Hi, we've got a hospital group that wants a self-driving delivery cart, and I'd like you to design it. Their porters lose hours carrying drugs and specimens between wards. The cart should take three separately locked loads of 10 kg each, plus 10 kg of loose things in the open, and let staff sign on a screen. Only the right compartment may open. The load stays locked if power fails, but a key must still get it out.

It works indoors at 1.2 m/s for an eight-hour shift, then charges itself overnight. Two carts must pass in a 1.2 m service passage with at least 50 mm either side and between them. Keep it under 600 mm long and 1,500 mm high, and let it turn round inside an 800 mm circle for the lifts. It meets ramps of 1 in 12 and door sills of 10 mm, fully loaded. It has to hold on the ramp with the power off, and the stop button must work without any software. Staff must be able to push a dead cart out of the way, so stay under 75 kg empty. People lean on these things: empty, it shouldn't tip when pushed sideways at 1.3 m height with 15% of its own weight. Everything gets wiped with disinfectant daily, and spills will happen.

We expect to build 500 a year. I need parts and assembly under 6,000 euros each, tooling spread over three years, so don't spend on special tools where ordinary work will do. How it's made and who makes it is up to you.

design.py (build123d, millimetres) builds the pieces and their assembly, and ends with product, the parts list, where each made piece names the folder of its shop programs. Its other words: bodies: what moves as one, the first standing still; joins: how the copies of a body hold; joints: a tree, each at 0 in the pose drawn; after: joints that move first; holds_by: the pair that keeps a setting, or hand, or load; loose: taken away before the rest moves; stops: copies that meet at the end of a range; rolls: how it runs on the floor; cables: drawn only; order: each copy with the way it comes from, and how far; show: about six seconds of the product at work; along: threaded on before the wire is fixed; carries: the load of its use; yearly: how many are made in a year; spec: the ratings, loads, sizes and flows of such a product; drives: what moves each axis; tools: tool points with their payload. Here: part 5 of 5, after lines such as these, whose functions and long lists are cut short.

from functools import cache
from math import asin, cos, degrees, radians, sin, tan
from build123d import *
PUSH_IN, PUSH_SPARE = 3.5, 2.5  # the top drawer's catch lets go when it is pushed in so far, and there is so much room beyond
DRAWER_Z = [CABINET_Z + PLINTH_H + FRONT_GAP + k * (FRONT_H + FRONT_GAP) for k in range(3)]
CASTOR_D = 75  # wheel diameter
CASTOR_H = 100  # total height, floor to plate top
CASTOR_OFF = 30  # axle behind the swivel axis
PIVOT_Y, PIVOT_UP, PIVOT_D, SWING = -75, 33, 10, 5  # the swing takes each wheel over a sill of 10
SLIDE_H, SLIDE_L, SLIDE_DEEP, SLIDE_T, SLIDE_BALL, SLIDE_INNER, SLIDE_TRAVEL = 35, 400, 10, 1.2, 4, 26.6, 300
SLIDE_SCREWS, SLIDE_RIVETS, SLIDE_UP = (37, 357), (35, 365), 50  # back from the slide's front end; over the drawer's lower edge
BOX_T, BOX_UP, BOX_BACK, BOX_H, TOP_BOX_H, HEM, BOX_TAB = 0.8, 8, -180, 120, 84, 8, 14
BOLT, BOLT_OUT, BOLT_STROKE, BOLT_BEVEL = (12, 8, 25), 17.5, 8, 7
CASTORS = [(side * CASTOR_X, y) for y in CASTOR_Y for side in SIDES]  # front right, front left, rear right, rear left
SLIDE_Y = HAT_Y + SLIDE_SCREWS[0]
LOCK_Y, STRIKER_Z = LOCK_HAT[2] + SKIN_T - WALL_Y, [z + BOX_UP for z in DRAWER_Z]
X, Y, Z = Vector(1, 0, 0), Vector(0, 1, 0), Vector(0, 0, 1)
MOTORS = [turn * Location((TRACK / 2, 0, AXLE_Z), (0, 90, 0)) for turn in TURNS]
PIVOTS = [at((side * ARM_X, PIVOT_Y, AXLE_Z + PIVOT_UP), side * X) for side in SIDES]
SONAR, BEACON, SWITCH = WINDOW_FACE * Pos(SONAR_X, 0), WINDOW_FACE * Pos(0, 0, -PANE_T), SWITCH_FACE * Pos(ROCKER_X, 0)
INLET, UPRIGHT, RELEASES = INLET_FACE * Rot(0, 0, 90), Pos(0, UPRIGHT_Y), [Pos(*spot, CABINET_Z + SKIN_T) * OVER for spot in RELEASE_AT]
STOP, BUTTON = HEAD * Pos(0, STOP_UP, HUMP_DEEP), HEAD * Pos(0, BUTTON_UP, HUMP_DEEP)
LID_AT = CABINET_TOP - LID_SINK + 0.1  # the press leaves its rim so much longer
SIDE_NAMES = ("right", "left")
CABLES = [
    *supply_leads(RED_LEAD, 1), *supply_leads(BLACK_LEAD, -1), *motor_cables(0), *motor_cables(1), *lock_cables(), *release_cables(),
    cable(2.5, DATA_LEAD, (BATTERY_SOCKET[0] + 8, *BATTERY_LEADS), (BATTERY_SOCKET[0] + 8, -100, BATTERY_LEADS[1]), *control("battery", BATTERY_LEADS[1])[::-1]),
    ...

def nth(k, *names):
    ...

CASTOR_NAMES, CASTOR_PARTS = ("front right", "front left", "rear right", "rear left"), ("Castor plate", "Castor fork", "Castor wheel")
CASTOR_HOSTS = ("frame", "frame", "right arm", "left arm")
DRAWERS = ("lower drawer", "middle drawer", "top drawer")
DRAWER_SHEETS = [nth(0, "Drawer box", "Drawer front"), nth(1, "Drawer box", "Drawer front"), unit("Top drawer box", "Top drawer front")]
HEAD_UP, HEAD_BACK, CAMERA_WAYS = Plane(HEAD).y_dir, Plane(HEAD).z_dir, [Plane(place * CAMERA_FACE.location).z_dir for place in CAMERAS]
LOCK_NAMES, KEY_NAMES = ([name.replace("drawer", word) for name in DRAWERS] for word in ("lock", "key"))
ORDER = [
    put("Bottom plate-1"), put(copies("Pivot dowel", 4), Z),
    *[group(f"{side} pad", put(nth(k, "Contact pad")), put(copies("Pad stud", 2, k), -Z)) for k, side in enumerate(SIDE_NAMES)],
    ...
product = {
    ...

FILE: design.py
    # Each lock's spring keeps its bolt thrown, with or without power; a pulse lifts one bolt at a time, and a drawer latches itself as it is pushed shut.
    "joints": [
        *[{"name": f"{side} arm", "type": "hinge", "on": "frame", "moves": f"{side} arm", "at": list(PIVOTS[k].position), "axis": list(X), "range": [-SWING, SWING], "holds_by": "load"}
          for k, side in enumerate(SIDE_NAMES)],
        *[{"name": f"{side} wheel", "type": "hinge", "on": f"{side} arm", "moves": f"{side} wheel", "at": list(MOTORS[k].position), "axis": list(-X)} for k, side in enumerate(SIDE_NAMES)],
        *[{"name": f"{corner} swivel", "type": "hinge", "on": host, "moves": f"{corner} fork", "at": [x, y, CASTOR_H], "axis": list(Z)} for corner, host, (x, y) in zip(CASTOR_NAMES, CASTOR_HOSTS, CASTORS)],
        *[{"name": f"{corner} castor", "type": "hinge", "on": f"{corner} fork", "moves": f"{corner} castor", "at": [x, y - CASTOR_OFF, CASTOR_D / 2], "axis": list(-X)}
          for corner, (x, y) in zip(CASTOR_NAMES, CASTORS)],
        *[{"name": name, "type": "slide", "on": "frame", "moves": name, "at": [0, SLIDE_Y, z + SLIDE_UP], "axis": list(Y), "range": [-PUSH_IN * (k == 2), SLIDE_TRAVEL],
           "after": {LOCK_NAMES[k]: BOLT_STROKE}, "holds_by": nth(k, "Lock bolt", "Striker")} for k, (name, z) in enumerate(zip(DRAWERS, DRAWER_Z))],
        *[{"name": name, "type": "slide", "on": "frame", "moves": name, "at": [0, LOCK_Y + BOLT_OUT, z], "axis": list(Z), "range": [0, BOLT_STROKE]} for name, z in zip(LOCK_NAMES, STRIKER_Z)],
        *[{"name": name, "type": "hinge", "on": "frame", "moves": name, "at": list(place.position), "axis": list(Z), "range": [0, 90]} for name, place in zip(KEY_NAMES, RELEASES)],
        {"name": "lid", "type": "slide", "on": "frame", "moves": "lid", "at": [0, 0, LID_AT], "axis": list(Z), "range": [0, 100], "loose": True},
        {"name": "stop button", "type": "slide", "on": "frame", "moves": "stop button", "at": list(STOP.position), "axis": list(-HEAD_BACK), "range": [0, 4]},
        {"name": "push button", "type": "slide", "on": "frame", "moves": "push button", "at": list(BUTTON.position), "axis": list(-HEAD_BACK), "range": [0, 2.5]},
        {"name": "main switch", "type": "hinge", "on": "frame", "moves": "rocker", "at": list((SWITCH * Pos(0, 0, 1)).position), "axis": list(Plane(SWITCH).y_dir), "range": [0, 20]},
    ],
    "stops": [{"joint": f"{side} arm", "at": angle, "between": nth(k, "Swing arm", stop)} for k, side in enumerate(SIDE_NAMES) for angle, stop in ((-SWING, "Droop stop"), (SWING, "Bump stop"))],
    "drives": [{"joint": f"{side} wheel", "by": nth(k, "Stator core", "Magnet ring"), "rated": 5, "peak": 12, "speed": 810, "brake": True} for k, side in enumerate(SIDE_NAMES)]
    + [{"joint": name, "by": nth(k, "Drawer lock", "Lock bolt"), "rated": 3, "peak": 3.5, "speed": 100, "brake": False} for k, name in enumerate(LOCK_NAMES)],
    "rolls": {"along": list(Y), "wheels": [[f"{side} wheel", f"Tyre-{k + 1}"] for k, side in enumerate(SIDE_NAMES)] + [[f"{corner} castor", f"Castor wheel-{k + 1}"] for k, corner in enumerate(CASTOR_NAMES)]},
    "tools": [{"on": sheets[0], "at": [0, 0, z + BOX_UP + BOX_T], "payload_kg": 10} for sheets, z in zip(DRAWER_SHEETS, DRAWER_Z)],
    "carries": [{"on": [sheets[0]], "newtons": 100} for sheets in DRAWER_SHEETS] + [{"on": ["Tray-1"], "newtons": 100}],
    # Battery rail: 25.6 V from the 25 Ah pack, 4 mm2 leads and XT60 plug, fuse F1 30 A on the power board.
    # Motor rail: the battery rail behind relay K1, 22 A peak, 4 mm2 leads and XT60 socket to the motor driver; precharged for half a second before K1 closes.
    #   Each hub motor: 0.8 N m an ampere, 6.3 A rated, 15 A peak; one channel of the driver, by 3 x 0.5 mm2 PTFE leads through the shaft.
    #   Hall latches, thermistor and encoder of each: 5 V from the driver, by its sensor cable through the shaft.
    # Switched rail: 25.6 V behind fuse F2 5 A and the main switch, 3.9 A at most; feeds the navigation computer, the stop rail and both converters.
    # Stop rail: the switched rail behind the stop button's first contact, 1.7 A at most, by the red six-core cable in the left upright; feeds K1's coil and both brakes.
    #   Each brake: 0.8 A to open, then 0.2 A, from the power board's brake output by its own red lead. Both hold 16 N m; 105 kg on a ramp of 1 in 12 ask 7.3 N m.
    #   The button's second contact feeds the driver's torque-off input, by the flat cable and the driver's control cable.
    #   So the button drops K1, takes the torque off and shuts the brakes at once, without the controller. A watchdog drops K1 and shuts the brakes 0.1 s after the controller hangs.
    #   The push button over the stop button opens the brakes while it is held, from ahead of the main switch, so that staff can push the robot away.
    #   With a flat or tripped pack or a blown fuse it takes its 1.7 A from an outside 24 V supply, through the socket beside the main switch, fuse F5 3 A and diode D11.
    # 12 V rail: converter U1, 1 A, and 2 A while a lock is pulsed; feeds the head computer with screen and antennas (left upright), the laser scanner,
    #   and by three outputs of the control board the drawers' locks, 1 A each for 3 s at most, whose sensors report back by the same cable (right upright).
    # 5 V rail: converter U2, 0.8 A; feeds the control board, and from it ultrasonic sensor, dock receiver, bumper strip, light strip and loudspeaker.
    # Charging: 29 V 5 A from the dock through both pads, fuse F3 7.5 A and diodes D1 and D8, which keep the pads dead off the dock; the control board senses the dock.
    # Data: CAN from the control board to the driver and to the battery's gauge; serial to the navigation computer; from there USB to both cameras, network to scanner and head (right upright).
    "cables": CABLES,
    "order": ORDER,
    "show": [{"move": {"roll": 600}, "seconds": 1.2},
             *[{"move": move, "seconds": seconds} for name, lock in zip(DRAWERS[:2], LOCK_NAMES)
               for move, seconds in (({lock: BOLT_STROKE}, 0.1), ({name: SLIDE_TRAVEL}, 0.45), ({name: 0}, 0.45), ({lock: 0}, 0.1))],
             {"move": {"top lock": BOLT_STROKE}, "seconds": 0.1}, {"move": {"top drawer": -PUSH_IN}, "seconds": 0.1},
             {"move": {"top drawer": SLIDE_TRAVEL, "lid": 90}, "seconds": 0.5}, {"move": {"top drawer": 0, "lid": 0}, "seconds": 0.5}, {"move": {"top lock": 0}, "seconds": 0.1},
             {"move": {f"{corner} swivel": 180 for corner in CASTOR_NAMES}, "seconds": 0.4}, {"move": {"roll": 0}, "seconds": 1.1}],
    "spec": {"size": [510, 538, 1342], "grams": 60000, "volts": 25.6, "watts": 70, "run_hours": 8},
}
